I visited a maker of small brushed motors and nickel battery packs. They want a finished product to carry both: a round robot vacuum cleaner for homes, with a small beacon that keeps it out of an open doorway. They plan 50,000 sets a year.

**What they supply**
- Motors for 14.4 V: 24 mm diameter, 31 mm long, 3 mN m rated (5 mN m in a fast winding), and 28 mm diameter, 38 mm long, 8 mN m rated.
- Pack: 14.4 V, 2.2 Ah, 140 × 48 × 45 mm, 0.65 kg.
- Adaptor: 22 V, with a 5.5 × 2.1 mm plug.

**What the owner expects**
- One press starts it for a small, medium or large room. It then cleans for 1.2 hours on a charge, drawing 24 W on average, at 0.3 m/s.
- It passes under furniture 100 mm off the floor and turns round in a dead end 450 mm wide.
- It works on hard floor and carpet without a setting, and cleans along walls. Carpet fringes must not jam it.
- It crosses flat sills 5 mm high and stops at stairs.
- It notices furniture at a steady push of 5 N or less and doesn't mark it.
- It holds 0.15 kg of dirt. The owner empties it and clears hair from it without tools.
- It is carried in one hand. Robot and beacon together stay under 4 kg.
- The beacon runs on cells from any shop.

**Conditions**
- Dry rooms, 5 to 40 °C, with dust, grit and hair.
- Household appliance safety to IEC 60335-2-2. Everything that drives must stop when the robot is picked up.

**Price**
The set should leave the factory at 45 euros, with their own motors and packs counted at cost. They say every extra motor has to earn its place.

**Design reasoning**

**What the room asks of it**

The pack holds 14.4 × 2.2 = 31.7 Wh. Spread over 1.2 hours that is 26 W, so 24 W leaves little over.

I plan on 3.2 kg for the robot and 0.3 kg for the beacon. Each drive wheel then carries about 12 N. On a 5 mm sill a 65 mm wheel has its load 17.3 mm from the edge, which takes 12 × 17.3 = 0.21 N m per wheel and a grip of 17.3/27.5 = 0.63.

At 0.3 m/s the robot carries ½ × 3.2 × 0.3² = 0.14 J into whatever it hits.

**Lifting dirt on 24 watts**

Suction alone would need about 15 l/s at 2 kPa through a full-width nozzle. That is 30 W of air before any fan loss, more than the pack can give for 1.2 hours. Rollers therefore do the lifting.

A flap roller of 27.6 mm and a bristle roller of 40 mm turn against each other, and each wipes a hard floor by 0.8 mm. They throw the dirt back over a lip into the bin. A small fan only draws fine dust through a slot of 102 × 4 mm behind them. At 11,500 rpm its 52 mm impeller has a tip speed of 31 m/s, good for roughly 500 Pa.

The motors' ratings add up to 5 W for the wheels, 2 W for the side brush, 6 W for the fan and 7 W for the rollers. That makes 20 W at the shafts. With the motors' losses it would take more than 24 W, so the average load has to stay below the ratings.

**Turning in its own width**

The drive axle lies on the body's diameter. The farthest hard point is then the strip on the bumper, 184 mm from the turning centre, and the robot sweeps 369 mm. With the axle 50 mm farther back, the front would sweep 2 × 234 = 468 mm and jam in the dead end.

The pack lies across the front, between axle and nose wheel. Bin and fan sit side by side at the rear, where the bin pulls straight out. The heavy pack ahead of the axle keeps the nose wheel down.

The top surface is at 78 mm and the highest point, over the receiver, at 88 mm. A fixed handle with 25 mm of finger room would stand at about 110 mm, so the handle folds flush.

**One motor for two rollers and the lift**

On carpet the rollers must rise or they stall. A second roller motor and a lifting motor would both work, but the price aim rules them out.

One 28 mm motor drives both rollers, the bristles at 10 : 1 and the flaps at 6.1 : 1. Its body is free to turn. When the brushes drag, the reaction winds a cord on a 9 mm drum and lifts the deck, which is hinged at the rear and can rise 6°. At the rated 8 mN m the cord pulls 8/4.9 = 1.6 N, about 96 mm ahead of the hinge. Bin and fan lie mostly behind the hinge and help to balance the deck. The drag at which it lifts has to be found by test.

The drum is pressed on the motor, and a peg in one of the motor's vent holes carries the torque, because a press fit in plastic loosens on a warm motor. Two stainless wire loops hold fringes off the rollers.

**Wheels that reach down**

With fixed wheels, a robot stranded on its belly has no grip. Each wheel sits on an arm pivoted 50 mm behind the axle and can drop 20 mm. A spring presses it down with about 7 N of the 12 N, and the rest holds the arm against its stop. A dropped arm also releases a switch, which is how the robot knows that it has been picked up.

The arm is a closed gear case with a ratio of 4.6 × 4.17 × 3.5 = 67 : 1.
- **Rated:** 3 mN m × 67 × 0.65 = 0.13 N m, or 4 N of push per wheel.
- **Peak:** the current limit allows about 0.46 N m, against 0.21 for the sill.
- **Teeth:** at that peak the last mesh carries 0.46/0.0168 = 27 N. With a form factor of 0.3 that is 27/(6 × 0.8 × 0.3) = 19 N/mm², about half the yield of damp nylon, some 40 N/mm². Fatigue is to be tested.

Acetal gears run against nylon ones, since unlike plastics wear less. The axle is 6 mm steel in two sintered bronze bushes. The hub reaches back over them, so the load falls only about 3 mm beyond the middle of the outer bush.

**Furniture, stairs and the doorway**

The bumper slides 5 mm on four posts. Each of its two levers is held by a spring of 0.26 N/mm, stretched about 8 mm, which gives 2.1 N. At the bumper that is 2.1 × 12.5/36 = 0.73 N, or 1.5 N for both. Light gates read left, right and head-on contact. The springs absorb only about 0.008 J of the 0.14 J, so a rubber strip on the face meets the furniture.

Four infrared sensors look at the floor. The front pair leads the nose wheel by 37 mm, so stopping takes at least 0.3²/(2 × 0.037) = 1.2 m/s², and more with any delay. A fifth looks sideways to follow walls, where a side brush sweeps on a 72 mm radius.

A magnetic strip across the doorway would need no cells, but it would have to be stuck to the floor. The beacon sends an infrared beam instead and runs on two C cells. Robot and beacon use the same all-round lens.

**Pieces for 50,000 a year**

At this volume moulds pay for themselves, and ABS serves for the body. A floor of 1 mm steel would weigh 7.9 kg/m² against 2.9 kg/m² for 2.8 mm of ABS, and its posts and walls would be separate pieces. Main walls are 2.0 to 2.8 mm thick, by size. Most upright faces have 0.6° of draft, and most of those on which a mould shuts lean 3.2°.

The price aim also asks for shared parts. One first gear serves both wheels, the side brush and the deck, and one pivot block is used seven times. Latch, levers and most moulded gears are acetal. The roller gear case is nylon, as the motor's boss rocks in it. Pinions are hobbed brass, battery contacts stamped phosphor bronze, and blades and filter are die cut.

**Leads and plugs**

One main board lies over the pack, and every motor and sensor has its own plug, except that a wheel's motor and encoder share one. Pack, charger, side brush, fan and rollers use 2.5 mm pitch, and all others 2.0 mm. Leads to wheels and deck cross near the pivots, and those to bumper and roller motor have slack loops. The mains stays in the adaptor.

**Building and clearing it**

The chassis takes nose wheel, switches, side brush drive and the finished deck, then the wheel arms, bin, main board and bumper carrier. The cover follows with six screws from below, then the bumper, the pack under its lid, and last the side brush.

The owner presses a latch to pull the bin. With the bin out, the brush guard unclips by a finger notch, and both rollers drop out.

**Against the brief**

- Height 100 mm: met, 88 mm.
- Dead end 450 mm: met, 369 mm over hard parts and 428 mm over the side brush's soft tips.
- Under 4 kg: met on the planned 3.5 kg, to be weighed.
- 1.2 hours at 24 W: 31.7/24 = 1.3 hours with a fresh pack; draw to be tested.
- 0.3 m/s: met at 14.4 V with 0.38 m/s, not shown near the end of a charge. The wheel motors are wound for 8400 rpm unloaded, which is 7000 rpm at 12 V. Their rated load takes off 8400 × 3/26 = 970 rpm, and 6030/67 × π × 0.065/60 = 0.31 m/s. That leaves 2%, less than motors differ by, so the slowest are to be tested, and the winding made faster if they fall short. A winding for 7000 rpm would have more torque at the current limit, but only 0.25 m/s at 12 V. On a fuller pack the controller holds the wheels to 0.3 m/s by their encoders.
- 5 mm sill: the guard clears it at 6 mm. The wires hang at 4.4 mm and lift the deck over a narrow sill. Torque is enough; grip is to be tested.
- 5 N contact: about 1.5 N head-on, rising to 1.8 N, plus friction; to be tested at all angles. At full speed the bumper reaches its stop, so marking is to be tested too.
- Stairs, fringes, carpet, wall cleaning and beacon range: to be tested.
- 0.15 kg of dirt: the bin holds an estimated 330 ml; to be tested with real dust. It takes 0.15/0.33 = 0.45 kg/l, and fluff is far lighter, so the bin must grow unless the buyer means mostly grit.
- One-press start, emptying without tools, shop cells: met, by a key for each room size, the latch and C cells.
- Clearing hair without tools: met at the rollers, missed at the side brush and the wheels, which need a tool. The side brush must snap on its spindle, which then needs a stop above it, and the nose wheel into its fork, so that fingers can pull them off. Both snaps have to be worked out and tried, as they must hold on carpet and still let go. A drive wheel comes off only with bumper, cover and arm out; I know no cheap cure, and ask the buyer whether that may be left to a repair shop.
- One-hand carrying: the handle is there. Its pins pull on the top panel and its small screws, whose strength is to be tested.
- Stop when picked up: provided by the wheel switches, which let go in the last quarter of an arm's drop. IEC 60335-2-2, 5 to 40 °C, and bearings in dust, grit and hair: to be tested.
- 45 euros: not costed, which must be done before release.

Some weak spots stay open. There is no stop button apart from the main switch, so any key must also stop a run. Roller stall is sensed only by current, on a shunt shared with fan and side brush; a cut-out that saves the motor has to be worked out. Plugs with the same pin-out, such as those of fan and rollers, can be swapped. Between nose and wheel switches that would weaken the stop on lifting, so their plugs must differ. Any other swap, such as a floor sensor's with the wall sensor's, must be found by a test of every finished robot. The two idlers run nylon on nylon; one needs another plastic, such as PBT.

The model that follows still has the fixed side brush and nose wheel. I won't release it until both are changed, the weak spots are closed and the buyer has answered on the drive wheels and on the dirt, for which the bin may have to grow.

design.py (build123d, millimetres) builds the pieces and their assembly, and ends with product, the parts list, where each made piece names the folder of its shop programs. Its other words: bodies: what moves as one, the first standing still; joins: how the copies of a body hold; joints: a tree, each at 0 in the pose drawn; stops: copies that meet at the end of a range; couples: gears, screws, belts and cables; followers: pushed along until they touch; rolls: how it runs on the floor; springs: their two ends; cables: drawn only; order: each copy with the way it comes from, and how far; show: about six seconds of the product at work; along: threaded on before the wire is fixed; beside: lies by the product; yearly: how many are made in a year; spec: the ratings, loads, sizes and flows of such a product; drives: what moves each axis; tools: tool points with their payload. Part 1 of 5:

FILE: design.py
"""Floor-cleaning robot and its barrier beacon. x is the robot's right, y forward, z up; the origin is on the floor under its centre."""
import math
from functools import cache

from build123d import *


# ---------------------------------------------------------------- sizes

SHELL, WALL, THIN = 2.8, 2.4, 2.0  # walls of the body, of large and of small mouldings
DRAFT, SHUT = 0.6, 3.2  # degrees: of a moulding's faces, and of those on which its mould shuts
CORNER, ROOT = 1.2, 0.7  # inside radii: between walls, and at ribs or where room is short
GAP = 0.3  # play between mouldings that move
BOSS, PILOT, CLEAR = 6.5, 2.3, 3.2  # for ST2.9 tapping screws
SMALL_BOSS, SMALL_PILOT, SMALL_CLEAR = 5, 1.75, 2.4  # for ST2.2 tapping screws
BOARD = 1.6
SWITCH_HOLES, SWITCH_T, SWITCH_PILOT = 3.25, 5.8, 1.55  # microswitch: a peg in one hole, a 2 mm tapping screw in the other

# Body
BODY_R, TOP, SHOULDER = 170, 78, 13
FLOOR, SPLIT, HEEL = 15, 48, 5  # underside, seam of chassis and cover, lower edge radius
BED = FLOOR + SHELL  # top of the chassis floor
FRONT_R, FRONT_Y = 156, 44  # the body is set back behind the bumper
BROW_R, BROW_FOOT, LEDGE, RAMP = 134.5, 147, 68, 36  # the cover falls to a ledge under the bumper
BAND_R, BAND_ANGLE, SEAM_X = 144.5, 135.5, 44.3  # black rear band: bin to the left of the seam, fan to the right
RELIEF, CHASSIS_TAPER, COVER_TAPER = 1.8, FLOOR + HEEL + 1.5, TOP - SHOULDER - 1  # width of the tapers inside the ends of the rear walls, and where they run out
POST_TOP, BULKHEAD_Y, BULKHEAD_TOP, PILOT_RIBS = 62, 36.5, 46, (22, -22, -44, 84, -84, -128)
COVER_POSTS = [(s * x, y) for x, y in ((112, -82), (152.5, -12), (28, 111)) for s in (1, -1)]

# Top panel, keys and handle
PANEL_Z = TOP - THIN
DISC_R, DISC_Y, DISC_SEAM, PANEL_R = 93, 13.3, 0.55, 107
PANEL_ARCS = [((47, 109.4), (95, 62.5)), ((118, 31.5), (126.4, -8)), ((121, -24), (105, -29.5)), ((93, -55.5), (76, -77)),
              ((85, -82.8), (93, -90.3)), ((94.3, -96.5), (89.5, -100.7)), ((67, -103.1), (44, -102.5)), ((23, -111.4), (0, -114.5))]  # right half, from the front
MIDDLE_KEY, MIDDLE_KEY_Y = (53, 24.5), -98
SIDE_KEY = [(57.5, -95, 3), (84, -93.3, 4.4), (71, -81.5, 13.5)]  # inner end, outer end, crown
KEY_SWITCHES = [(-71, -90), (0, MIDDLE_KEY_Y), (71, -90)]
KEY_TOP, KEY_BOARD_TOP = TOP + 0.4, 67.5
KEY_TRAVEL, KEY_PLAY, KEY_CLEAR = 0.25, 0.3, 0.7  # the switch's stroke, and the room over a key's flange and under its foot
KEY_FOOT = KEY_BOARD_TOP + KEY_CLEAR
KEY_FLANGE = KEY_FOOT + 1.2
LAMP, LAMP_Y = (9, 3.6), -75.3
CUP_FLOOR = 70.5  # the panel's bosses stand in cups of the cover
PANEL_SCREWS = [(s * x, y) for x, y in ((61, 92), (81, 70), (117, -8), (68, -66)) for s in (1, -1)]
DISC_SCREWS = [(s * x, y) for x, y in ((70, 38), (50, -45)) for s in (1, -1)]
KEY_BOARD_SCREWS = [(s * x, y) for x, y in ((47, -88), (14, -78)) for s in (1, -1)]
HANDLE_R, HANDLE_END, HANDLE_T, HANDLE_NOTCH, HANDLE_CORNER = 131, 76, 7.2, 7.5, 3
HANDLE_AXIS = (HANDLE_END + HANDLE_T / 2, TOP - HANDLE_T / 2)
HANDLE_PIN_X, HANDLE_FOOT = 70, (80, 104)  # where its pins begin, and the width that its ends sweep

# Bumper, about its own centre
BUMPER_Y, BUMPER_TRAVEL = 4, 5
BUMPER_IN, BUMPER_OUT, BUMPER_TOP, BUMPER_EDGE, BUMPER_ROUND, BUMPER_END = 143.5, 177.3, 77.5, 74, 9, 17
BUMPER_FOOT = 10  # a step that the nose wheel can't climb trips the bumper
CARRIER_Z, CARRIER_T, CARRIER_RIB = 12.4, 2.3, (172, 174.2)
STRIP_Z, STRIP_T, STRIP_END = (31, 45), 2.4, 40  # rubber strip on the bumper's face
BUMPER_BOSS_R, BUMPER_BOSS_ANGLES, BUMPER_BOSS_Z = 167.8, (-60, -18, 18, 60), 60
BUMPER_GUIDES = [(152, 34), (-152, 34), (66, 128), (-66, 128)]  # posts under the chassis
RECEIVER_Y, RECEIVER_W, RECEIVER_TOP, RECEIVER_BOARD_Z = 156.4, 24, 81.5, 72.5
LENS_D, LENS_H, LENS_DOT, LENS_SCREWS, CAP_D = 20.4, 4.5, 6, [(6.2, 0), (-6.2, 0)], 22
MIRROR_R, MIRROR_Z, LIGHT_HOLE = 1.8, 2.1, 5.6  # the lens's cone, the height of its tip, and the hole under it
SPIGOT_D, SPIGOT_H, LENS_BOSS = 4.4, 4, 6.6  # round the lens's screws
LENS_GRIP = RECEIVER_TOP - RECEIVER_BOARD_Z  # from the heads of those screws to the lens
WALL_SENSOR_X, WALL_SENSOR_Y, WALL_SENSOR_Z = 162, 53.5, CARRIER_Z + CARRIER_T + 9  # it looks square to the right, from 9 inside the bumper's end
LEVER_PIVOT, LEVER_NOSE, LEVER_Z, LEVER_T = (52, 118), (36, 19), 29.5, 7
LEVER_TAIL, LEVER_ANCHOR, GATE_AT, GATE_Z = 12.5, 86, (76, 113), 21.4

# Drive wheels
WHEEL_D, WHEEL_W, RIM_D, TREADS = 65, 26, 53, 20
ARM_X = 114  # outer face of the arm; the track is 256
AXLE = (0, WHEEL_D / 2)
ARM_PIVOT, ARM_SLOPE, ARM_DROP = (-50, 23), 12, 23
CHAMBER = 11.5  # depth of every gear chamber
ARM_T = CHAMBER + 2 * WALL
BEARING_END, BARREL_END, AXLE_L, ARM_PIN_SEAT = 14.4, 20, 34, 3.97
BLOCK_W, BLOCK_SCREW = 7, 9
BLOCK_H = ARM_PIVOT[1] - BED
ARM_STOP, ARM_STOP_Z = (ARM_X - WALL / 2, 2.5), 54  # the cover bears on each arm here, over its axle
SPRING_POST = (ARM_X - ARM_T / 2, 32.5)
DROP_SWITCH, DROP_SWITCH_Z, DROP_PRESS = (126, -71.65), BED + 3.5, 8
CAM_R, CAM_DWELL, CAM_RAMP = 15.4, 3, 40  # the arm's heel keeps the switch pressed for three quarters of the drop

# Gears: module, teeth, profile shift
PINION, FIRST_WHEEL, FIRST_PINION = (0.5, 10, 0.3), (0.5, 46, -0.3), (0.6, 12, 0.3)
SECOND_WHEEL, SECOND_PINION, AXLE_WHEEL = (0.6, 50, -0.3), (0.8, 12, 0.3), (0.8, 42, -0.3)
BRUSH_WHEEL, IDLER, FLAP_WHEEL, BRISTLE_WHEEL = (0.6, 66, -0.3), (0.6, 40, -0.3), (0.6, 16, 0.3), (0.6, 26, 0.3)
GEAR_L, ROLLER_TEETH, PINION_L = CHAMBER - 0.5, 8.6, 5
HUB_GATE, WEB_GATE, GATE_GROOVE = 3.3, 10.5, (1.8, 0.5)  # radii on which gears are gated; width and depth of the grooves that clear what is left of the gates
PIN_SLOT = 0.3  # the idlers' seats in the gear lid are so much longer than wide
MESH_CLOSER = 0.06  # the roller motor stands so much nearer its gear, as the teeth push it off to the far side of its bearing
SMALL_SHAFT, LARGE_SHAFT, KNURL = 2, 2.3, 0.015  # shafts of the 370 and 385 motors; their knurls stand so much larger
SHAFT_D, SHAFT_CHAMFER, SHAFT_FLAT, GEAR_FLAT, AXLE_FLAT, SPINDLE_FLAT = 5.96, 0.3, 2.2, 6.5, 9.4, 5.5
TAP_DEPTH, TAP_DRILL, TAP_DRILL_DEPTH, TAP_DRILL_POINT = 8, 2.5, 10, 0.75  # M3
FELT_SEAL, BUSH_PROUD = (13, 6, 2), 0.25  # the felt is squeezed to 1.45, and each gear thrusts on its bush

# Nose wheel, battery, sensors, side brush, switch plate
NOSE_Y, NOSE_D, NOSE_W, NOSE_DROP, FORK_TOP, TOWER, TOWER_TOP = 130, 28, 22, 10, 31.5, (36, 38), 47
FORK_FOOT = BUMPER_FOOT + 2  # what passes under the bumper meets the wheel, not its fork
NOSE_SWITCH = (-3.9, NOSE_Y - 11.4)
PACK, PACK_Y, PACK_Z, BAY_TOP = (140, 48, 45), 74, 11.2, 58.5  # twelve sub-C cells, 23 x 43
PACK_KEY, PACK_GROOVE, SKIDS, SKID_L = 65.5, 4, (-58, -20, 20, 58), 9  # the bay's rib begins here, and goes between the pack's two end cells; ramps of the lid
LID_SCREWS = [(45, PACK_Y - 30.2), (-45, PACK_Y - 30.2), (0, PACK_Y + 30.2)]
CONTACTS = [(-76, PACK_Y + y) for y in (-7, 0, 7)]  # thermistor, minus, plus
CONTACT_T, CONTACT_W, CONTACT_TAIL, CONTACT_KNEE, CONTACT_TOE, CONTACT_SLOPE, CONTACT_R = 0.3, 4.4, 7, 4, 2.5, 25, 1.2
CONTACT_EYE, CONTACT_EYE_D, CONTACT_SLOT = 2 - CONTACT_TAIL, 1.5, (-67.5, -55)
MAIN_BOARD, MAIN_BOARD_Z = (116, 50), 62
MAIN_BOARD_SCREWS = [(s * 52, t * 19) for s in (1, -1) for t in (1, -1)]
SIDE_CLIFF, FRONT_CLIFF = (143.5, 70), (165, 8)  # radius and angle of the cliff sensors in the chassis, and of those on the bumper's carrier, 37 ahead of the nose wheel
CLIFF_Z, CLIFF_SCREW = 20, 9.7
TUFT_D, TUFT_SEAT, TUFT_ROOT, TUFT_L, TUFT_DROOP = 2, 6, (26.3, -1.1), 46, 8  # the tips turn on a radius of 72, reach 7 past the bumper's side and press on the floor
BRUSH_AT, BRUSH_REST, BRUSH_LID_Z, SPINDLE_Z, SPINDLE_L = (113, 86), 130, 35.4, 11, 21
BRUSH_FIRST_ANGLE, BRUSH_MOTOR_ANGLE = 232, 290
SPINDLE_BOSS, BRUSH_HUB_Z, BRUSH_HUB_H, SUNK_HEAD = (17.4, 25.2), 8.6, 7.4, 6.72  # the head of an ISO 10642 M3 screw
PLATE_ANGLE, PLATE_R, PLATE_W, PLATE_Z, PLATE_PITCH, PLATE_STEP = 126.5, 168.8, 32, 25, 17, 3.2

# Brush deck
DECK_PIVOT, DECK_LIFT, DECK_X = (-78, ARM_PIVOT[1]), 6, 91.5
DECK_Z, DECK_WALL, ROOF = 8.2, 2.2, 50.4
ROOF_TOP = ROOF + DECK_WALL
HOOD_FRONT, HOOD_REAR, HOOD_KNEE, HOOD_SLOPE = 19.7, -55.7, 21.5, 32.5
FLAP, FLAP_D, BRISTLE, BRISTLE_D = (2, 13), 27.6, (-32, 19.2), 40  # with the deck down, flaps and bristles wipe the floor by 0.8
ROLLER_X, ROLLER_L, SQUARE, SHAFT_L, JOURNAL_D, JOURNAL_L, JOURNAL_CHAMFER = -8, 154, 6, 169.5, 5, 5, 0.4
CORE_BORE = SQUARE + 0.15
TUFT_PITCH, WIRES, WIRE_D, WIRE_Z = 8.5, (-34, 34), 1.2, 5
WIRE_W, WIRE_Y, WIRE_R = 4 * TUFT_PITCH, (23.3, -52.3), 2.4
CASE_X, CASE_SCREWS = 73.5, [(25, 15), (-46, 47.2)]
CASE_LID_SCREWS = [(-15, 12), (-2.5, 49), (21.5, 20), (-34, 35.5)]
DEFLECTORS, DEFLECTOR_Z = [((71.4, -10), (39.5, -52.6)), ((-89.7, -32), (-76, -52.6))], 30  # ribs that turn the dirt from the rollers' ends into the bin's mouth
GUARD_Z, GUARD_KNEE, GUARD_FRONT, GUARD_RAMP, GUARD_TAIL = 6, 14.5, 27.5, 30, 6  # its front rises at one angle, its rails at the other
GUARD_T, GUARD_OPENING, RAIL_END = DECK_Z - GUARD_Z, (-49.3, 16), -109
STUB, STUB_D, STUB_L = (-69, 9.4), 3.2, 5  # the guard's rear hooks go over these
GUARD_HEEL, GUARD_TILT, GUARD_SHIFT = STUB[0] + STUB_D / 2 + 0.2, 3, 2.8  # it swings down at the front, and is drawn forward off the stubs
CLIPS, CLIP_W, CLIP_T, CLIP_BARB, PEG_Y, FINGER_NOTCH = (-42, 31), 11, 1.3, 0.7, 22.7, (18, 5.5)  # at the guard's front
TONGUES, OPENING_Y = (-75, 55), 29
DRUM_X, DRUM_D, DRUM_WINDOW, CORD_POST, CORD_PEG = 24.6, 9, 55, 37, 31.2
MOTOR_FLOAT = 0.1  # at each end of the roller motor
ROLLER_CAN, CAP_VENT_D, CAP_VENT_R, CAP_VENT_DEPTH = 37.8, 3, 8.5, 3  # 385 motor: length of the can, and the two vent holes in its end cap
DRUM_FLOOR, DRUM_SEAT, DRUM_PEG_D, DRUM_PEG_IN, DRUM_RIB = 8, 14, 2.8, 2.5, 1.4  # the drum's cup, and the peg that keys it in one of those holes

# Bin, latch and fan
LATCH_X, LATCH_W = -3.5, 26.5
LATCH_PIVOT, LATCH_ARM, LATCH_PRESS, HOOK_Y, LATCH_SPRING_Y = (-122, 59), 16, 6, -86, -135
NOTCH_Z, BUTTON_CHAMFER = 59, (4, 2)  # floor of the button's notch, and the lead-in on its rear corners
BIN_LEFT, BIN_FRONT, BIN_WING, TRAY_Z, TRAY_Y, FILTER_X = -80.2, -56, -104, 26, -96, 33
LIP_Z, WELL_X, LEAD_IN = 34, 7.5, (8, 3)  # sill of the mouth, wall between the debris well and the vacuum chamber, length and rise of what leads the bin in
SLOT_X, SLOT_Y, PORT_Y, PORT_Z = (-70, 32), (-66, -62), (-128, -100), 36  # suction slot and fan port
GASKET_BORE = (PORT_Y[1] - PORT_Y[0], ROOF - PORT_Z - 3.5, 1)  # length, height, corner
GASKET, GASKET_T = (GASKET_BORE[0] + 8, GASKET_BORE[1] + 7, 1), 2  # squeezed to 1.2 at the top and 1.5 at the bottom
BLADE, BLADE_T, FILTER_R, FELT_T = (SLOT_X[1] - SLOT_X[0] + 3, FLOOR - 1, 0.5), 1, 3.4, 2
BIN_PEGS = [(-74.5, -102.5), (-60, -128), (20, -138)]
SNAP_Y, SNAP_W, SNAP_T, SNAP_Z, SNAP_BARB, SNAP_BACK = -84, 8.8, 1.8, 35, 0.7, 55  # hooks of the bin's lid
SNAP_WALLS = (1, -1, 0)  # right, left and rear
FAN_LEFT, VENTS, VENT_W = SEAM_X + 0.7, range(56, 100, 6), 3.6
FAN_AT, FAN_TURN, FAN_FRONT, IMPELLER_D, FAN_INLET, FAN_PLATE_Z, FAN_SEAT = (75.5, -114), 33, -83.5, 52, 30, 27.7, 33.5
FAN_SCREWS, FAN_PLATE_SCREWS = [(66, -80), (104, -96.5), (50, -134)], [(51.5, -90), (54, -153), (110, -121.5)]

# Beacon, about its own axis, with the beam toward -y
BEACON_AT, BEACON_TURN = (-227, -53.5), 20
BEACON_ROWS = [(0, 50.1, -82, 61.2), (20, 49, -75, 60.4), (39, 47.9, -67.1, 59.2), (52, 47.2, -60.3, 57.5), (61, 45.4, -53.3, 54.1), (66, 42.3, -47.5, 49.3)]  # z, half width, front, back
DOME_ROWS = [(66, 42, -47.2, 49), (72, 37.2, -35.8, 44.8), (77, 31, -24.5, 38.5), (82, 22, -16, 27.5), (85.5, 13.2, -13.2, 14)]
BEACON_RIM, LENS_SEAT, DOME_T = DOME_ROWS[0][0], DOME_ROWS[-1][0], 2.6
SCOOP_X, SCOOP_Z, SCOOP_LEAN, SCOOP_BLEND = 16.5, 77, 17, 2.5
BEACON_KEY, BEACON_KEY_AT, PILOT_LAMP = (7.2, 19.5), (24, 8.2), (0, 24.5)
BEAM_Y, BEAM_Z, BEAM_W, BEAM_OPENING = (-35, -32.3), 72.3, 4.4, (4.2, 3.4)  # the window from above, and its clear opening along the beam
BEACON_POSTS, BEACON_POST_TOP = [(0, 38), (22, -31), (-22, -31)], 58
BEACON_CUP, BEACON_CUP_FOOT = 11, BEACON_POST_TOP - SHELL  # the screws clamp the body's cups between the posts of cap and base
BEACON_BOARD_TOP, BEACON_BOARD_SCREWS, BEAM_EMITTER = 66, [(9, 24), (-9, -20)], (0, -11)
HOLDER, HOLDER_Y, HOLDER_ROOF, DOOR_Z = (62, 55, 24), 2, 32.8, 4.6  # two R14 cells
HOLDER_SCREWS, HOLDER_LEADS, DOOR_SCREWS = [(12, HOLDER_Y), (-12, HOLDER_Y)], (26, HOLDER_Y), [(38, HOLDER_Y), (-38, HOLDER_Y)]


# ---------------------------------------------------------------- plane geometry


def lean(height, angle=DRAFT):
    return height * math.tan(math.radians(angle))


def bearing(r, angle):
    """A point at an angle from straight ahead, toward the right."""
    return r * math.sin(math.radians(angle)), r * math.cos(math.radians(angle))


def step(point, length, angle):
    return point[0] + length * math.cos(math.radians(angle)), point[1] + length * math.sin(math.radians(angle))


def heading(a, b):
    return math.degrees(math.atan2(b[1] - a[1], b[0] - a[0]))


def swung(point, centre, angle):
    return step(centre, math.dist(point, centre), heading(centre, point) + angle)


def apart(gear, mate):
    """Centre distance of two gears."""
    return gear[0] * ((gear[1] + mate[1]) / 2 + gear[2] + mate[2])


def apex(a, ra, b, rb):
    """The point ra from a and rb from b, to the right of the line from a to b."""
    d = math.dist(a, b)
    return step(a, ra, heading(a, b) - math.degrees(math.acos((ra * ra + d * d - rb * rb) / (2 * ra * d))))


def upward(edges):
    face = Face(Wire(edges))
    return face if face.normal_at().Z > 0 else -face


def outline(*corners):
    """A polygon; a third number rounds that corner."""
    points, ends = [Vector(c[0], c[1]) for c in corners], []
    for k, corner in enumerate(corners):
        p, r = points[k], corner[2] if len(corner) > 2 else 0
        u, v = (points[k - 1] - p).normalized(), (points[(k + 1) % len(points)] - p).normalized()
        half = math.radians(u.get_angle(v)) / 2
        ends.append((p + u * (r / math.tan(half)), p + (u + v).normalized() * (r / math.sin(half) - r), p + v * (r / math.tan(half))) if r > 0 else (p, None, p))
    edges = []
    for (first, mid, last), following in zip(ends, ends[1:] + ends[:1]):
        if mid is not None:
            edges.append(Edge.make_three_point_arc(first, mid, last))
        if (following[0] - last).length > 1e-6:
            edges.append(Edge.make_line(last, following[0]))
    return upward(edges)


def rect(x0, x1, y0, y1, r=0):
    return outline((x0, y0, r), (x1, y0, r), (x1, y1, r), (x0, y1, r))


def patch(width, height, at=(0, 0), r=0):
    return rect(at[0] - width / 2, at[0] + width / 2, at[1] - height / 2, at[1] + height / 2, r)


def disc(d, at=(0, 0)):
    return Pos(*at) * upward([Edge.make_circle(d / 2)])


def oval(width, height, at=(0, 0)):
    return Pos(*at) * upward([Edge.make_ellipse(width / 2, height / 2)])


def belt(*circles):
    """The outline stretched round circles (x, y, r), which are listed anticlockwise."""
    pairs = list(zip(circles, circles[1:] + circles[:1]))
    normals = [heading(a, b) - math.degrees(math.acos((a[2] - b[2]) / math.dist(a[:2], b[:2]))) for a, b in pairs]
    edges = []
    for k, (a, b) in enumerate(pairs):
        first, sweep = normals[k - 1], (normals[k] - normals[k - 1]) % 360
        edges.append(Edge.make_three_point_arc(*(step(a, a[2], first + sweep * t) for t in (0, 0.5, 1))))
        edges.append(Edge.make_line(step(a, a[2], normals[k]), step(b, b[2], normals[k])))
    return upward(edges)


def strip(a, b, width):
    return belt((*a, width / 2), (*b, width / 2))


def grown(face, by):
    return upward(face.outer_wire().offset_2d(by, kind=Kind.INTERSECTION).edges()) if by else face


def one(shapes):
    """The single face that a union or cut of faces leaves."""
    face = shapes.faces()[0]
    return face if face.normal_at().Z > 0 else -face


def teeth(gear):
    """Involute teeth of 20 degrees, one of them on +x; the larger wheel of a pair gives most of the backlash."""
    m, z, shift = gear
    pressure, backlash = math.radians(20), 0.03 if shift > 0 else 0.09
    base, root, tip = m * z / 2 * math.cos(pressure), m * (z / 2 + shift - 1.25), m * (z / 2 + shift + 1)
    involute = lambda a: math.tan(a) - a
    half = lambda r: math.degrees((math.pi / 2 + 2 * shift * math.tan(pressure) - backlash / m) / z + involute(pressure) - involute(math.acos(min(base / r, 1))))
    start, edges = max(base, root), []
    for k in range(z):
        at = lambda r, side, k=k: step((0, 0), r, 360 * k / z + side * half(r))
        radii = start, (start + tip) / 2, tip
        edges += [Edge.make_three_point_arc(*(at(r, -1) for r in radii)), Edge.make_line(at(tip, -1), at(tip, 1)),
                  Edge.make_three_point_arc(*(at(r, 1) for r in radii[::-1]))]
        if start - root > 0.3:
            edges += [Edge.make_line(at(start, 1), at(root, 1)), Edge.make_line(at(root, 1), at(root, -1, k + 1)), Edge.make_line(at(root, -1, k + 1), at(start, -1, k + 1))]
        elif start > root:
            edges.append(Edge.make_three_point_arc(at(start, 1), step((0, 0), root, 360 * (k + 0.5) / z), at(start, -1, k + 1)))
        else:
            edges.append(Edge.make_line(at(root, 1), at(root, -1, k + 1)))
    return upward(edges)


def flatted(d, flat):
    """A round with one flat, which lies that far from the axis on +x."""
    y = math.sqrt(d * d / 4 - flat * flat)
    return upward([Edge.make_three_point_arc((flat, y), (-d / 2, 0), (flat, -y)), Edge.make_line((flat, -y), (flat, y))])


def two_flatted(d, flat):
    """A round with a flat on +x and on -x."""
    return one(disc(d) & patch(2 * flat, 2 * d))


# ---------------------------------------------------------------- solids and features


def prism(face, z0, z1, draft=DRAFT):
    """A sketch drawn from z0 to z1, narrowing toward z1."""
    solid = Solid.extrude(Pos(0, 0, z0) * face, (0, 0, z1 - z0))
    if not draft:
        return solid
    sides = [f for f in solid.faces() if f.bounding_box().size.Z > abs(z1 - z0) / 2]
    return solid.draft(sides, Plane((0, 0, z0), z_dir=(0, 0, math.copysign(1, z1 - z0))), draft)


def block(x0, x1, y0, y1, z0, z1):
    return prism(rect(x0, x1, y0, y1), z0, z1, 0)


def across(face, x0, x1, draft=0):
    """A side view (y, z) drawn along x."""
    return Location(Plane.YZ) * prism(face, x0, x1, draft)


def turned(*profile, at=(0, 0)):
    """A half section (r, z) turned about an upright axis."""
    return Pos(*at) * Solid.revolve(Location(Plane.XZ) * outline(*profile), 360, Axis.Z)


def cone(d, z0, z1, at=(0, 0), draft=DRAFT):
    return turned((0, z0), (d / 2, z0), (d / 2 - lean(abs(z1 - z0), draft), z1), (0, z1), at=at)


def bore(d, z0, z1, at=(0, 0), lead=0.4):
    """A straight hole with a lead-in at z0."""
    return turned((0, z0), (d / 2 + lead, z0), (d / 2, z0 + math.copysign(lead, z1 - z0)), (d / 2, z1), (0, z1), at=at) if lead else cone(d, z0, z1, at, 0)


def pad(faces, z0, z1, draft=DRAFT, mode=Mode.ADD):
    add([prism(face, z0, z1, draft) for face in (faces if isinstance(faces, list) else [faces])], mode=mode)


def pocket(faces, z0, z1, draft=DRAFT):
    pad(faces, z0, z1, draft, Mode.SUBTRACT)


def bosses(points, d, z0, z1, draft=DRAFT):
    add([cone(d, z0, z1, at, draft) for at in points])


def cored(points, d, z0, z1, draft=DRAFT):
    add([cone(d, z0, z1, at, draft) for at in points], mode=Mode.SUBTRACT)


def holes(points, d, z0, z1, lead=0.4):
    add([bore(d, z0, z1, at, lead) for at in points], mode=Mode.SUBTRACT)


def pilots(points, d, z0, z1):
    """Drafted holes for tapping screws, of that size at half their depth."""
    taper, lead = lean(abs(z1 - z0)) / 2, math.copysign(0.4, z1 - z0)
    add([turned((0, z0), (d / 2 + taper + 0.3, z0), (d / 2 + taper, z0 + lead), (d / 2 - taper, z1), (0, z1), at=at) for at in points], mode=Mode.SUBTRACT)


def waisted(d, z0, z1, seat, at=(0, 0)):
    """A long hole that has its size in the middle, and opens toward both ends."""
    low, high = (z0 + z1 - seat) / 2, (z0 + z1 + seat) / 2
    mouth = d / 2 + lean(low - z0, 0.7)
    return turned((0, z0), (mouth, z0), (d / 2, low), (d / 2, high), (mouth, z1), (0, z1), at=at)


def cut(*solids):
    add(list(solids), mode=Mode.SUBTRACT)


def eased(solid, z, radius=CORNER):
    """A solid whose rim at z is rounded: as a pocket, it has no sharp corner at its floor."""
    return solid.fillet(radius, [edge for edge in solid.edges() if level(edge, z)])


def level(edge, z):
    return all(abs((edge @ t).Z - z) < 0.001 for t in (0, 0.4, 1))


def inside_corners(part, where=lambda edge: True):
    """The edges at which two faces meet in a sharp inside corner."""
    first, corners = {}, ShapeList()
    for face in part.faces():
        for edge in face.edges():
            if edge in first and where(edge):
                normal, other = (side.normal_at(edge @ 0.5) for side in (face, first[edge]))
                if normal.cross(other).dot(edge % 0.5) < -0.6:
                    corners.append(edge)
            first[edge] = face
    return corners


def round_inside(builder, radius=CORNER, where=lambda edge: True):
    """Rounds the inside corners that the last feature has made."""
    last = set(builder.edges(Select.LAST))
    fillet(inside_corners(builder.part, lambda edge: edge in last and where(edge)), radius)


def both(*points):
    return [(s * x, y) for x, y in points for s in (1, -1)]


def side_on(x, at=(0, 0), side=1, turn=0, way=1):
    """A place at (y, z), x out from the middle on the right or on the left, whose z axis points outward (way 1) or inward."""
    return Location(Plane.YZ.offset(side * x)) * Pos(*at) * Rot(0, 0, turn) * Rot(0 if side * way > 0 else 180, 0, 0)


def upright(at, z, turn=0, way=1):
    return Pos(*at, z) * Rot(0, 0, turn) * Rot(0 if way > 0 else 180, 0, 0)


def meshed(gear, at, turn, mate, mate_at):
    """How far the mate is turned so that its gaps take the gear's teeth."""
    line = heading(at, mate_at)
    return (line + 180 - (turn - line) * gear[1] / mate[1] + 180 / mate[1]) % 360


# ---------------------------------------------------------------- places that follow from the sizes

ARM_SECOND = step(AXLE, apart(SECOND_PINION, AXLE_WHEEL), 180 - ARM_SLOPE)
ARM_FIRST = step(ARM_SECOND, apart(FIRST_PINION, SECOND_WHEEL), 180 - ARM_SLOPE)
ARM_MOTOR = step(ARM_FIRST, apart(PINION, FIRST_WHEEL), 180 - ARM_SLOPE)
ARM_HORN = step(ARM_MOTOR, 19.5, 90)
ARM_SCREWS = [ARM_HORN, step(AXLE, 22.2, 60), step(ARM_SECOND, 19, 250 - ARM_SLOPE)]
ARM_BLOCKS = (ARM_X - WALL - GAP - BLOCK_W / 2, ARM_X + BARREL_END + GAP + BLOCK_W / 2)
DECK_BLOCK = 99.5
BRUSH_FIRST = step(BRUSH_AT, apart(FIRST_PINION, BRUSH_WHEEL), BRUSH_FIRST_ANGLE)
BRUSH_MOTOR = step(BRUSH_FIRST, apart(PINION, FIRST_WHEEL), BRUSH_MOTOR_ANGLE)
BRUSH_SCREWS = [step(BRUSH_AT, 23.8, 130), step(BRUSH_AT, 24.4, -52), step(BRUSH_FIRST, 15.6, 185)]
FRONT_IDLER = step(FLAP, apart(IDLER, FLAP_WHEEL), 75)
REAR_IDLER = apex(FRONT_IDLER, apart(IDLER, IDLER), BRISTLE, apart(IDLER, BRISTLE_WHEEL))
DECK_FIRST = step(FRONT_IDLER, apart(FIRST_PINION, IDLER), 30)
DECK_MOTOR = step(DECK_FIRST, apart(PINION, FIRST_WHEEL) - MESH_CLOSER, 120)
DRUM_BLOCK_X = DRUM_X - 3 - MOTOR_FLOAT - BLOCK_W / 2
CORD_ARM_Z = swung(DECK_MOTOR, DECK_PIVOT, DECK_LIFT)[1] + DRUM_D / 2  # the drum meets the arm when the deck is right up
DROP_SWITCHES = [(*at, DROP_SWITCH_Z) for at in both(DROP_SWITCH)] + [(*NOSE_SWITCH, TOWER_TOP)]
SIDE_CLIFFS = [Pos(*bearing(SIDE_CLIFF[0], s * SIDE_CLIFF[1])) * Rot(0, 0, 90 + s * (90 - SIDE_CLIFF[1])) for s in (-1, 1)]  # left, then right
FRONT_CLIFFS = [Pos(*bearing(FRONT_CLIFF[0], s * FRONT_CLIFF[1])) * Rot(0, 0, 90 - s * (90 + FRONT_CLIFF[1])) for s in (-1, 1)]
FLARE_Y = BIN_WING + 3.3 + LEAD_IN[0]
GUARD_PEGS = [(x, PEG_Y) for x in TONGUES]
STUBS = [(BIN_LEFT - 3, -1), (SEAM_X + 0.3 + DECK_WALL, 1)]  # the outer faces of the bin bay's walls, and the way that they face
PLATE_PLACE = Rot(0, 0, 90 - PLATE_ANGLE)  # its x axis points out through the switch plate
GATE_SCREWS = both((GATE_AT[0] - 9.5, GATE_AT[1]), (GATE_AT[0] + 9.5, GATE_AT[1]))
BUMPER_BOSSES = [bearing(BUMPER_BOSS_R, a) for a in BUMPER_BOSS_ANGLES]
MOTOR_SCREWS = [(0, 8.5), (0, -8.5)]  # 370 motor: two M3 holes 17 apart
MOTOR_SINK = 0.4  # the heads of its screws are sunk, for 3 mm of thread


# ---------------------------------------------------------------- the body's skin


@cache
def upper_skin(inset=0):
    r = BODY_R - inset
    return turned((0, SPLIT), (r, SPLIT), (r - lean(TOP - inset - SPLIT, 1), TOP - inset, SHOULDER - inset), (0, TOP - inset))


@cache
def lower_skin(inset=0):
    r = BODY_R - inset
    return turned((0, FLOOR + inset), (r - lean(SPLIT - FLOOR - inset, 1), FLOOR + inset, HEEL - inset), (r, SPLIT), (0, SPLIT))


def setback(inset, z):
    """What is left of the round body behind the bumper, from the seam to z."""
    return prism(one(disc(2 * (FRONT_R - inset)) + rect(-200, 200, -200, FRONT_Y - inset)), SPLIT, z, 1)


@cache
def cover_skin(inset=0):
    fall = TOP - LEDGE
    sunk = inset * math.hypot(1, fall / (BROW_FOOT - BROW_R))
    foot = BROW_FOOT - (sunk - inset) * (BROW_FOOT - BROW_R) / fall
    brow = turned((2 * BROW_R - BROW_FOOT, TOP + fall - sunk), (foot, LEDGE - inset, 0 if inset else SHELL), (200, LEDGE - inset), (200, TOP + fall))
    ramp = across(outline((-RAMP, TOP + fall - inset), (2 * RAMP, LEDGE - fall - inset), (200, LEDGE - fall - inset), (200, TOP + fall - inset)), -200, 200)
    return (upper_skin(inset) & setback(inset, TOP + 1)) - (brow & ramp)


def wing(r, gap=0):
    """A point on the line where the rear band ends, moved into the band by gap."""
    return step(bearing(r, BAND_ANGLE), gap, -BAND_ANGLE)


def band_plan(gap):
    """The rear band, smaller by gap all round and open to the outside."""
    (x0, y0), (x1, y1) = wing(100, gap), wing(260, gap)
    return one(outline((-x0, y0), (-x1, y1), (x1, y1), (x0, y0)) - disc(2 * (BAND_R + gap)))


def panel_plan(gap=0):
    points = [(0, DISC_Y + PANEL_R)] + [end for _, end in PANEL_ARCS]
    arcs = [(start, mid, end) for start, (mid, end) in zip(points[1:], PANEL_ARCS[1:])]
    other = lambda p: (-p[0], p[1])
    edges = [Edge.make_three_point_arc(other(points[1]), points[0], points[1]), Edge.make_three_point_arc(points[-2], points[-1], other(points[-2]))]
    edges += [Edge.make_three_point_arc(*map(way, arc)) for arc in arcs[:-1] for way in (tuple, other)]
    return grown(upward(edges), gap)


def handle_plan(gap=0, end=HANDLE_END):
    return one((disc(2 * (HANDLE_R + gap)) - disc(2 * (PANEL_R + 0.8 - gap), (0, DISC_Y))) & rect(-HANDLE_FOOT[1] - gap, HANDLE_FOOT[1] + gap, end - gap, 200))


def key_plan(side, gap=0):
    """The middle key (side 0) or an outer one."""
    if not side:
        return oval(MIDDLE_KEY[0] + 2 * gap, MIDDLE_KEY[1] + 2 * gap, (0, MIDDLE_KEY_Y))
    (x0, y0, r0), (x1, y1, r1), (x2, y2, r2) = SIDE_KEY
    r0, r1, r2, crown = r0 + gap, r1 + gap, r2 + gap, (x2, y2 - r2)
    normal = lambda a, ra, b, rb: heading(a, b) - math.degrees(math.acos((ra - rb) / math.dist(a, b)))
    under, outer, inner = normal((x0, y0), r0, (x1, y1), r1), normal((x1, y1), r1, crown, r2), normal(crown, r2, (x0, y0), r0)
    edges = []
    for centre, r, a0, a1, onward, rn in (((x1, y1), r1, under, outer, crown, r2), (crown, r2, outer, inner, (x0, y0), r0), ((x0, y0), r0, inner, under, (x1, y1), r1)):
        points = [step(centre, r, a0 + (a1 - a0) % 360 * t) for t in (0, 0.5, 1)] + [step(onward, rn, a1)]
        points = [(side * x, y) for x, y in points]
        edges += [Edge.make_three_point_arc(*points[:3]), Edge.make_line(*points[2:])]
    return upward(edges)


def key_prism(side, gap, z0, z1):
    return Solid.make_loft([Pos(0, 0, z) * key_plan(side, g).outer_wire() for z, g in ((z0, gap), (z1, gap - lean(abs(z1 - z0), 0.8)))], True)


# ---------------------------------------------------------------- chassis and cover


def rear_cone(z):
    """The slope on which a mould shuts across the rear opening. It leaves the wall's inner face at z, and thins the wall's ends toward the seam."""
    r = BODY_R - SHELL - lean(abs(z - SPLIT), 1)
    tip = z + math.copysign(1, z - SPLIT)
    return cone(2 * (r + lean(abs(z - SPLIT), SHUT)), SPLIT, tip, draft=SHUT)


def deck_opening(gap=0):
    right = [(93, OPENING_Y), (93, -85), (102, -91), wing(151, -0.5), wing(260, -0.5)]
    return grown(outline(*[(-x, y) for x, y in right], *right[::-1]), gap)


def wheel_opening(side, gap=0):
    corners = (95.4, -43), (ARM_X + 1, -43), (ARM_X + 1, -35), (ARM_X + WHEEL_W + 4.5, -35), (ARM_X + WHEEL_W + 4.5, 35), (ARM_X - 0.5, 35), (ARM_X - 0.5, 25.5), (95.4, 25.5)
    return grown(outline(*[(side * x, y) for x, y in corners]), gap)


def brush_chamber(gap=0):
    return belt((*BRUSH_AT, 20.8 + gap), (*BRUSH_FIRST, 12.6 + gap), (*BRUSH_MOTOR, 12 + gap))


def bay_plan(gap=0):
    return patch(PACK[0] + 2.4 + 2 * gap, PACK[1] + 2.4 + 2 * gap, (0, PACK_Y), 8 + gap)


def tower_plan(gap=0):
    return patch(TOWER[0] + 2 * gap, TOWER[1] + 2 * gap, (0, NOSE_Y), 6 + gap)


def wall_notches():
    """For the bump levers, the bumper's leads, the side brush's gears and the switch plate; each widens from its sill."""
    sills = [(rect(68, 92, 118, 145), 24), (rect(-92, -68, 118, 145), 24), (rect(20, 28, 148, 160), 38), (rect(-28, -20, 148, 160), 38),
             (brush_chamber(THIN + 1), BRUSH_LID_Z), (PLATE_PLACE * rect(160, 175, -PLATE_W / 2, PLATE_W / 2), PLATE_Z)]
    return [prism(plan, sill, SPLIT, -SHUT) for plan, sill in sills]


def well_walls():
    """A bulkhead across the robot, and the walls on both sides of each wheel."""
    front, rear = BULKHEAD_Y + 1.1, BULKHEAD_Y - 1.1
    right = [(148.4, front), (148.4, -30), (146.2, -30), (146.2, rear), (95.3, rear), (95.3, -70), (93.1, -70), (93.1, rear)]
    return outline(*right, *[(-x, y) for x, y in right[::-1]])


def clear_of_openings(edge):
    """The corners of those walls that have floor beside them, or another wall."""
    x, y, _ = edge.center()
    return not level(edge, BED) or y > BULKHEAD_Y or abs(x) > 148 or abs(x) < 93


def contact_pier(gap=0):
    return rect(CONTACTS[0][0] - 3 - gap, -PACK[0] / 2 - 3.4 + gap, PACK_Y - 9 - gap, PACK_Y + 9 + gap)


def cliff_screws(places):
    return [tuple((place * Pos(CLIFF_SCREW, 0)).position)[:2] for place in places]


def cliff_hoods(places, floor, mouth):
    """Cliff sensors look down through these."""
    pad([place * patch(13.4, 9.8, (0.4, 0)) for place in places], floor, CLIFF_Z)
    bosses(cliff_screws(places), SMALL_BOSS + 0.6, floor, CLIFF_Z)
    pocket([place * patch(10.9, 6.5) for place in places], mouth, CLIFF_Z)
    pilots(cliff_screws(places), SMALL_PILOT, CLIFF_Z, FLOOR - 1)


def make_chassis():
    block_screws = both(*[(x, ARM_PIVOT[0] - BLOCK_SCREW) for x in ARM_BLOCKS], (DECK_BLOCK, DECK_PIVOT[0] + BLOCK_SCREW))
    block_pegs = both(*[(x, ARM_PIVOT[0]) for x in ARM_BLOCKS], (DECK_BLOCK, DECK_PIVOT[0]))
    board_screws = [(x, PACK_Y + y) for x, y in MAIN_BOARD_SCREWS]
    cord_posts = [(DRUM_X, CORD_POST)]
    wall_ribs = [(angle, (FRONT_R if abs(angle) < 70 else BODY_R) - SHELL) for angle in PILOT_RIBS]
    with BuildPart() as chassis:
        add((lower_skin() & setback(0, FLOOR - 1)) - (lower_skin(SHELL) & setback(SHELL, FLOOR - 1)))
        round_inside(chassis)
        pocket(deck_opening(), FLOOR, SPLIT)
        cut(rear_cone(CHASSIS_TAPER) & prism(deck_opening(RELIEF), SPLIT, FLOOR))
        pocket([wheel_opening(1), wheel_opening(-1)], FLOOR, BED, 0)
        pad(well_walls(), BED, BULKHEAD_TOP)
        round_inside(chassis, CORNER, clear_of_openings)
        pad([bay_plan(2.2), contact_pier(2.2)], BED, BAY_TOP)  # battery bay
        round_inside(chassis)
        pad(tower_plan(), BED, TOWER_TOP)  # nose wheel tower
        round_inside(chassis)
        bosses(COVER_POSTS, 11, BED, POST_TOP)  # the cover is screwed from below
        round_inside(chassis, CORNER, lambda edge: edge.is_closed)
        pad([Rot(0, 0, 90 - angle) * rect(r - 6, r + 0.6, -1.1, 1.1) for angle, r in wall_ribs], BED, SPLIT)  # these stiffen the wall and locate the cover
        round_inside(chassis, ROOT)
        pad([Rot(0, 0, 90 - angle) * rect(r - 5.6, r - 0.25, -0.75, 0.75) for angle, r in wall_ribs], SPLIT, SPLIT + 3)
        pad([rect(-135.5, -80, PACK_Y - 0.9, PACK_Y + 0.9)] + [rect(x - 1, x + 1, PACK_Y + 26, NOSE_Y - 18) for x in (-10, 10)], BED, 32)
        round_inside(chassis, ROOT, lambda edge: edge.center().Z < 31)
        cut(*wall_notches())

        bosses(LID_SCREWS, BOSS, BED, 26)
        cut(eased(prism(bay_plan(), FLOOR, BAY_TOP - THIN), BAY_TOP - THIN))
        pocket(contact_pier(), FLOOR, BAY_TOP - 3.5)
        round_inside(chassis, CORNER, lambda edge: edge.length > 20)
        pad(rect(PACK_KEY, PACK[0] / 2 + 2.2, PACK_Y - 1.2, PACK_Y + 1.2), BAY_TOP - THIN, FLOOR)  # the pack goes in one way round only
        round_inside(chassis, ROOT)
        pocket([rect(*CONTACT_SLOT, y - CONTACT_W / 2 - GAP, y + CONTACT_W / 2 + GAP, 0.5) for _, y in CONTACTS], BAY_TOP, BAY_TOP - THIN, 0)  # each contact has a slot of its own, and can't swivel
        pilots(LID_SCREWS, PILOT, FLOOR, 26)
        bosses(board_screws + CONTACTS, SMALL_BOSS, BAY_TOP, MAIN_BOARD_Z)
        pilots(board_screws, SMALL_PILOT, MAIN_BOARD_Z, BAY_TOP - THIN)
        pilots(CONTACTS, SMALL_PILOT, MAIN_BOARD_Z, BAY_TOP - 3.5)

        cut(eased(prism(tower_plan(-2.2), FLOOR, TOWER_TOP - 2.2), TOWER_TOP - 2.2))
        bosses([(0, NOSE_Y)], 8.4, TOWER_TOP - 2.2, FORK_TOP + 6.5)  # guides the nose wheel's stem
        holes([(0, NOSE_Y)], 4.2, FORK_TOP + 6.5, TOWER_TOP)

        cored(COVER_POSTS, 7.2, FLOOR, POST_TOP - WALL)
        holes(COVER_POSTS, CLEAR, POST_TOP - WALL, POST_TOP, 0)
        bosses(both(SPRING_POST), 10, BED, ARM_HORN[1] - 2)
        bosses(both(SPRING_POST), 4, ARM_HORN[1] - 2, TOP - 2 * WALL + 0.3)
        cored(both(SPRING_POST), 6, FLOOR, ARM_HORN[1] - 4)
        bosses(cord_posts, 9, BED, CORD_ARM_Z)
        pad(rect(DRUM_X - 1.7, DRUM_X + 1.7, OPENING_Y + 0.3, CORD_POST), BED, CORD_ARM_Z)
        bosses([(DRUM_X, CORD_PEG)], 2.2, CORD_ARM_Z, CORD_ARM_Z + 2.5, 0)
        cored(cord_posts, 4.8, FLOOR, CORD_ARM_Z - 9)
        pilots(cord_posts, PILOT, CORD_ARM_Z, CORD_ARM_Z - 9)
        holes(block_screws, CLEAR, FLOOR, BED, 0)
        holes(block_pegs, 2.6, FLOOR, BED, 0)
        bosses([(x + s * SWITCH_HOLES, y) for x, y in both(DROP_SWITCH) for s in (1, -1)], 4.6, BED, DROP_SWITCH_Z)
        bosses([(NOSE_SWITCH[0] - SWITCH_HOLES, NOSE_SWITCH[1])], 4.6, TOWER_TOP - 2, TOWER_TOP - 5.2)
        for x, y, z in DROP_SWITCHES:
            bosses([(x + SWITCH_HOLES, y)], 1.9, z, z + 3, 0)
            pilots([(x - SWITCH_HOLES, y)], SWITCH_PILOT, z, z - 5.2)

        pad(brush_chamber(THIN), BED, BRUSH_LID_Z)  # gear chamber of the side brush
        add(prism(brush_chamber(THIN + GAP), BRUSH_LID_Z, FLOOR) - setback(SHELL / 2, FLOOR - 1))  # it stands out through the wall, behind the bumper
        cut(eased(prism(brush_chamber(), BRUSH_LID_Z, BED), BED))
        bosses(BRUSH_SCREWS, SMALL_BOSS + 0.4, BED, BRUSH_LID_Z)
        pilots(BRUSH_SCREWS, SMALL_PILOT, BRUSH_LID_Z, BRUSH_LID_Z - 14)
        bosses([BRUSH_AT], 14.5, BED, SPINDLE_BOSS[1])
        bosses([BRUSH_AT], 19, BED, SPINDLE_BOSS[0] + THIN)
        cored([BRUSH_AT], FELT_SEAL[0] + 1.5, FLOOR, SPINDLE_BOSS[0])  # well for the felt and the brush's hub
        holes([BRUSH_AT], 9.92, SPINDLE_BOSS[1], SPINDLE_BOSS[0])
        bosses([BRUSH_FIRST], 5.6, BED, BRUSH_LID_Z - CHAMBER)
        holes([BRUSH_FIRST], 1.97, BRUSH_LID_Z - CHAMBER, FLOOR)

        pad([place * patch(14.2, 9.8) for place in SIDE_CLIFFS], FLOOR, CLIFF_Z - 7.2)
        bosses(cliff_screws(SIDE_CLIFFS), SMALL_BOSS + 0.6, FLOOR, FLOOR - 1)
        cliff_hoods(SIDE_CLIFFS, BED, CLIFF_Z - 7.2)

        bosses(BUMPER_GUIDES, BOSS, FLOOR, CARRIER_Z - GAP, 0)
        bosses(BUMPER_GUIDES, BOSS, BED, 22)
        pilots(BUMPER_GUIDES, PILOT, CARRIER_Z - GAP, 22)
        bosses(both(LEVER_PIVOT), 8.6, BED, LEVER_Z - LEVER_T / 2 - 0.1)
        bosses(both(LEVER_PIVOT), 6, LEVER_Z - LEVER_T / 2 - 0.1, LEVER_Z + LEVER_T / 2 + 0.2)
        pilots(both(LEVER_PIVOT), PILOT, LEVER_Z + LEVER_T / 2 + 0.2, BED)
        bosses(both((LEVER_ANCHOR, LEVER_PIVOT[1] - LEVER_TAIL)), 4, BED, LEVER_Z + 5)
        bosses(GATE_SCREWS, SMALL_BOSS, BED, GATE_Z)
        pilots(GATE_SCREWS, SMALL_PILOT, GATE_Z, FLOOR + 0.9)

        pad([PLATE_PLACE * outline(*[(x, s * y) for x, y in ((161.3, 17), (163.4, 17), (163.4, 20.6), (166.4, 20.6), (166.1, 22.7), (161.3, 22.7))]) for s in (1, -1)], BED, 42)  # grooves of the switch plate
    return chassis.part


def handle_feet(gap=0):
    """The room in which the handle's ends swing."""
    return [rect(s * (HANDLE_FOOT[0] - gap), s * (HANDLE_FOOT[1] + gap), HANDLE_END - gap, HANDLE_END + HANDLE_T + 2 + gap) for s in (1, -1)]


def cover_recesses(wall=0):
    """Beds of the panel and of the handle."""
    side = HANDLE_FOOT[1] + 0.4 + wall
    arc = one(disc(2 * (HANDLE_R + 0.85 + wall)) & rect(-side, side, HANDLE_END - 0.4 - wall, 200)) - disc(2 * (PANEL_R - wall), (0, DISC_Y))
    return [prism(panel_plan(GAP + wall), TOP, PANEL_Z - wall, 0), prism(one(one(arc) + handle_feet(0.4 + wall)), TOP, TOP - HANDLE_T - GAP - wall)]


def receiver_pocket(wall=0):
    return prism(rect(-15.5 - wall, 15.5 + wall, 140.4 - wall, 152), TOP, LEDGE - wall)


def pin_troughs(wall):
    return [rect(*sorted((s * (HANDLE_PIN_X - 0.3 - wall), s * 83)), HANDLE_AXIS[0] - 1.6 - wall, HANDLE_AXIS[0] + 1.6 + wall) for s in (1, -1)]


def behind_brow(edge):
    """On the underside, where the handle's bed meets the slope to the ledge."""
    x, y, _ = edge.center()
    return y > HANDLE_END + HANDLE_T and HANDLE_R < math.hypot(x, y) < HANDLE_R + 6

def make_top_cover():
    under = PANEL_Z - 2.2
    with BuildPart() as cover:
        add(cover_skin() - cover_skin(SHELL).cut(*cover_recesses(2.2), receiver_pocket(SHELL)))
        round_inside(cover, CORNER, lambda edge: level(edge, LEDGE - SHELL) and edge.length > 200)
        fillet(inside_corners(cover.part, behind_brow), ROOT)
        fillet(inside_corners(cover.part, lambda edge: level(edge, under) or FRONT_Y - 1 < edge.center().Y < FRONT_Y), ROOT)  # under the handle's bed, and in the steps behind the bumper
        pad([patch(160, 1.5, (0, y)) for y in (-36, -14)] + [patch(1.5, 46, (x, -36)) for x in (-60, -30, 0, 30, 60)], under, under - 5)  # ribs
        round_inside(cover, ROOT, lambda edge: level(edge, under))
        pad(pin_troughs(THIN), under, HANDLE_AXIS[1] - 3.6)
        cut(*cover_recesses(), receiver_pocket())
        round_inside(cover, CORNER, lambda edge: edge.length > 150 and level(edge, TOP - HANDLE_T - GAP))
        fillet(inside_corners(cover.part, lambda edge: 20 < edge.length < 35 and edge.center().Y > HANDLE_END - 1 and edge.center().Z < TOP - HANDLE_T), ROOT)  # behind the handle's feet and the receiver
        pocket(pin_troughs(0), PANEL_Z, HANDLE_AXIS[1] - 1.6, 0)
        pad(patch(30, 5, (0, HANDLE_R - 3.5)), TOP - HANDLE_T - GAP, TOP - HANDLE_T, 0)  # the folded handle lies on this
        pocket(band_plan(-0.1), TOP, SPLIT)
        cut(rear_cone(COVER_TAPER) & prism(band_plan(-RELIEF), SPLIT, TOP))
        pocket([key_plan(side, 2.5) for side in (-1, 0, 1)] + [patch(*LAMP, (0, LAMP_Y), 0.5)], PANEL_Z, under, 0)
        pocket(patch(LAMP[0] + 4.4, LAMP[1] + 3.6, (0, LAMP_Y), 1.3), PANEL_Z, PANEL_Z - 1.2, 0)  # the disc shuts the lamp window in this
        bosses(PANEL_SCREWS + DISC_SCREWS, 8.8, under, CUP_FLOOR - 1.6)
        cored(PANEL_SCREWS + DISC_SCREWS, 5.5, PANEL_Z, CUP_FLOOR)
        holes(PANEL_SCREWS + DISC_SCREWS, SMALL_CLEAR, CUP_FLOOR, CUP_FLOOR - 1.6, 0)
        bosses(KEY_BOARD_SCREWS, SMALL_BOSS, under, KEY_BOARD_TOP)
        pilots(KEY_BOARD_SCREWS, SMALL_PILOT, KEY_BOARD_TOP, under + 0.6)
        pad([strip(stop, post, 1.6) for stop, post in zip(both(ARM_STOP), COVER_POSTS[2:4])], PANEL_Z - 0.5, 68)  # these tie the arms' stops to two posts
        for z in (TOP - SHELL, under):  # roots of the ties
            fillet(inside_corners(cover.part, lambda edge: level(edge, z) and edge.geom_type == GeomType.LINE and edge.length > 10 and abs(edge.center().X) > HANDLE_FOOT[0]), ROOT)
        bosses(COVER_POSTS[:4], BOSS, TOP - 1, POST_TOP)
        bosses(COVER_POSTS[4:], BOSS, under, POST_TOP)
        for x, y in both(ARM_STOP):  # upper stops of the wheel arms
            pad([patch(2.2, 9, (x, y)), patch(4.2, 1.8, (x - math.copysign(0.7, x), y))], under, ARM_STOP_Z)
        pilots(COVER_POSTS, PILOT, POST_TOP, under + 0.6)
    return cover.part


def make_top_panel():
    with BuildPart() as panel:
        pad(one(panel_plan() - disc(2 * (DISC_R + DISC_SEAM), (0, DISC_Y)) - handle_feet(0.4)), PANEL_Z, TOP, 0)
        add([key_prism(side, 2, PANEL_Z, KEY_FLANGE + KEY_PLAY) for side in (-1, 0, 1)])  # collars that guide the keys
        cut(*[key_prism(side, GAP + 0.12, KEY_FLANGE + KEY_PLAY, TOP) for side in (-1, 0, 1)])
        bosses(PANEL_SCREWS, SMALL_BOSS, PANEL_Z, CUP_FLOOR)
        pilots(PANEL_SCREWS, SMALL_PILOT, CUP_FLOOR, PANEL_Z + 0.5)
    return panel.part


def make_centre_disc():
    with BuildPart() as plate:
        with BuildSketch(Plane.XY.offset(PANEL_Z)):
            with Locations((0, DISC_Y)):
                Circle(DISC_R)
        extrude(amount=THIN)
        chamfer(plate.edges().sort_by(Axis.Z)[-1], 0.4)
        pocket(patch(*LAMP, (0, LAMP_Y), 0.5), TOP, PANEL_Z, 0)
        bosses(DISC_SCREWS, SMALL_BOSS, PANEL_Z, CUP_FLOOR)
        pilots(DISC_SCREWS, SMALL_PILOT, CUP_FLOOR, PANEL_Z + 0.5)
    return plate.part


def make_lamp_window():
    with BuildPart() as window:
        with BuildSketch():
            RectangleRounded(LAMP[0] - 0.24, LAMP[1] - 0.24, 0.4)
        extrude(amount=THIN)
        with BuildSketch():
            RectangleRounded(LAMP[0] + 3, LAMP[1] + 3, 1)  # flange
        extrude(amount=-1.2)
    return window.part


def key(side):
    with BuildPart() as cap:
        add(key_prism(side, 0.12, KEY_FOOT, KEY_TOP))
        fillet(cap.faces().sort_by(Axis.Z)[-1].edges(), 0.5)
        pad(key_plan(side, 1.4), KEY_FOOT, KEY_FLANGE, 0)
        cut(eased(key_prism(side, -1.3, KEY_FOOT, KEY_TOP - 1.8), KEY_TOP - 1.8, ROOT))
        bosses([KEY_SWITCHES[side + 1]], 2.6, KEY_TOP - 1.8, KEY_BOARD_TOP + 5)  # presses the switch
    return cap.part


def make_left_key():
    return key(-1)


def make_middle_key():
    return key(0)


def make_right_key():
    return key(1)


def make_handle():
    under, middle = TOP - HANDLE_T, HANDLE_AXIS[1]
    with BuildPart() as handle:
        pad(handle_plan(0, HANDLE_END - 1), middle, TOP)
        fillet(handle.faces().sort_by(Axis.Z)[-1].edges().filter_by(GeomType.CIRCLE), 1)
        pad(handle_plan(0, HANDLE_END - 1), middle, under)
        add(across(outline((HANDLE_END, under, HANDLE_T / 2), (200, under), (200, TOP), (HANDLE_END, TOP, HANDLE_T / 2)), -200, 200), mode=Mode.INTERSECT)
        pad(rect(-HANDLE_FOOT[1] - 0.2, HANDLE_FOOT[1] + 0.2, HANDLE_END - 0.2, 200, HANDLE_CORNER), under - 1, TOP + 1, 0, Mode.INTERSECT)
        cored([(0, DISC_Y + PANEL_R)], 2 * HANDLE_NOTCH, TOP, middle)  # finger notch
        pocket(list((handle_plan(-2.2, HANDLE_END + 4.5) - disc(2 * HANDLE_NOTCH + 4, (0, DISC_Y + PANEL_R))).faces()), under, TOP - WALL)
        round_inside(handle, ROOT)
        cut(*[side_on(0, HANDLE_AXIS, s) * bore(2.97, 110, 80, lead=0) for s in (1, -1)])
    return handle.part


def plate_plan(inset=0, longer=0):
    """The switch plate's sides lean with those of its notch."""
    half, high = PLATE_W / 2 - 0.4 - inset, (SPLIT - PLATE_Z - 0.2) / 2
    return outline(*[(s * (half + lean(y + high, SHUT)), y) for s, y in ((-1, -high - longer), (1, -high - longer), (1, high + longer), (-1, high + longer))])


def make_side_plate():
    """Carries the main switch and the charging socket; z points out of the robot, y up."""
    with BuildPart() as plate:
        pad(plate_plan(), -PLATE_STEP, 0)
        pad(patch(40, SPLIT - PLATE_Z - 0.2), -PLATE_STEP, -PLATE_STEP - THIN, 0)  # tongues for the chassis' grooves
        pocket(plate_plan(1.6, 1), -PLATE_STEP - THIN, -THIN, 0)
        pocket(patch(8.5, 13.5, (PLATE_PITCH / 2, 0)), 0, -THIN, 0)
        holes([(2 - PLATE_PITCH / 2, 0)], 8.2, 0, -THIN, 0)
    return plate.part


def contact_leg():
    """Corner to corner along the middle of the strip, from the knee to the pack."""
    slope, r = math.radians(CONTACT_SLOPE), CONTACT_R + CONTACT_T / 2
    return (MAIN_BOARD_Z - PACK_Z - PACK[2] + r / math.cos(slope) - r) / math.sin(slope)


def make_battery_contact():
    """A leaf that presses on one of the pack's terminals; the origin is under its screw."""
    knee = (CONTACT_KNEE, CONTACT_T / 2)
    toe = step(knee, contact_leg(), -CONTACT_SLOPE)
    with BuildPart() as contact:
        with BuildLine(Plane.XZ) as path:
            FilletPolyline((-CONTACT_TAIL, CONTACT_T / 2), knee, toe, step(toe, CONTACT_TOE, CONTACT_SLOPE), radius=CONTACT_R + CONTACT_T / 2)
        with BuildSketch(Plane.YZ.offset(-CONTACT_TAIL)):
            Rectangle(CONTACT_W, CONTACT_T, align=(Align.CENTER, Align.MIN))
        sweep(path=path.line)
        holes([(0, 0)], SMALL_CLEAR, 0, CONTACT_T, 0)
        holes([(CONTACT_EYE, 0)], CONTACT_EYE_D, 0, CONTACT_T, 0)  # the lead is soldered in here
    return contact.part


def make_battery_lid():
    half, under = PACK[1] / 2 + 1.2 + THIN, PACK_Z - 2.2
    ramp = [(half + SKID_L, FLOOR), (half + SKID_L, FLOOR - 0.8), (half - 0.5, under)]
    with BuildPart() as lid:
        pad([patch(2.2, 2 * (half + SKID_L), (x, PACK_Y)) for x in SKIDS], FLOOR, under)  # skids lift it over a sill
        add(across(outline(*[(PACK_Y + y, z) for y, z in ramp], *[(PACK_Y - y, z) for y, z in ramp[::-1]]), -100, 100), mode=Mode.INTERSECT)
        pad(bay_plan(THIN), FLOOR, under)
        pad([strip((x, y), (x, y - math.copysign(4, y - PACK_Y)), 9) for x, y in LID_SCREWS], FLOOR, FLOOR - 2.2, 0)
        pocket(bay_plan(), FLOOR, PACK_Z)
        holes(LID_SCREWS, CLEAR, FLOOR, FLOOR - 2.2, 0)
    return lid.part
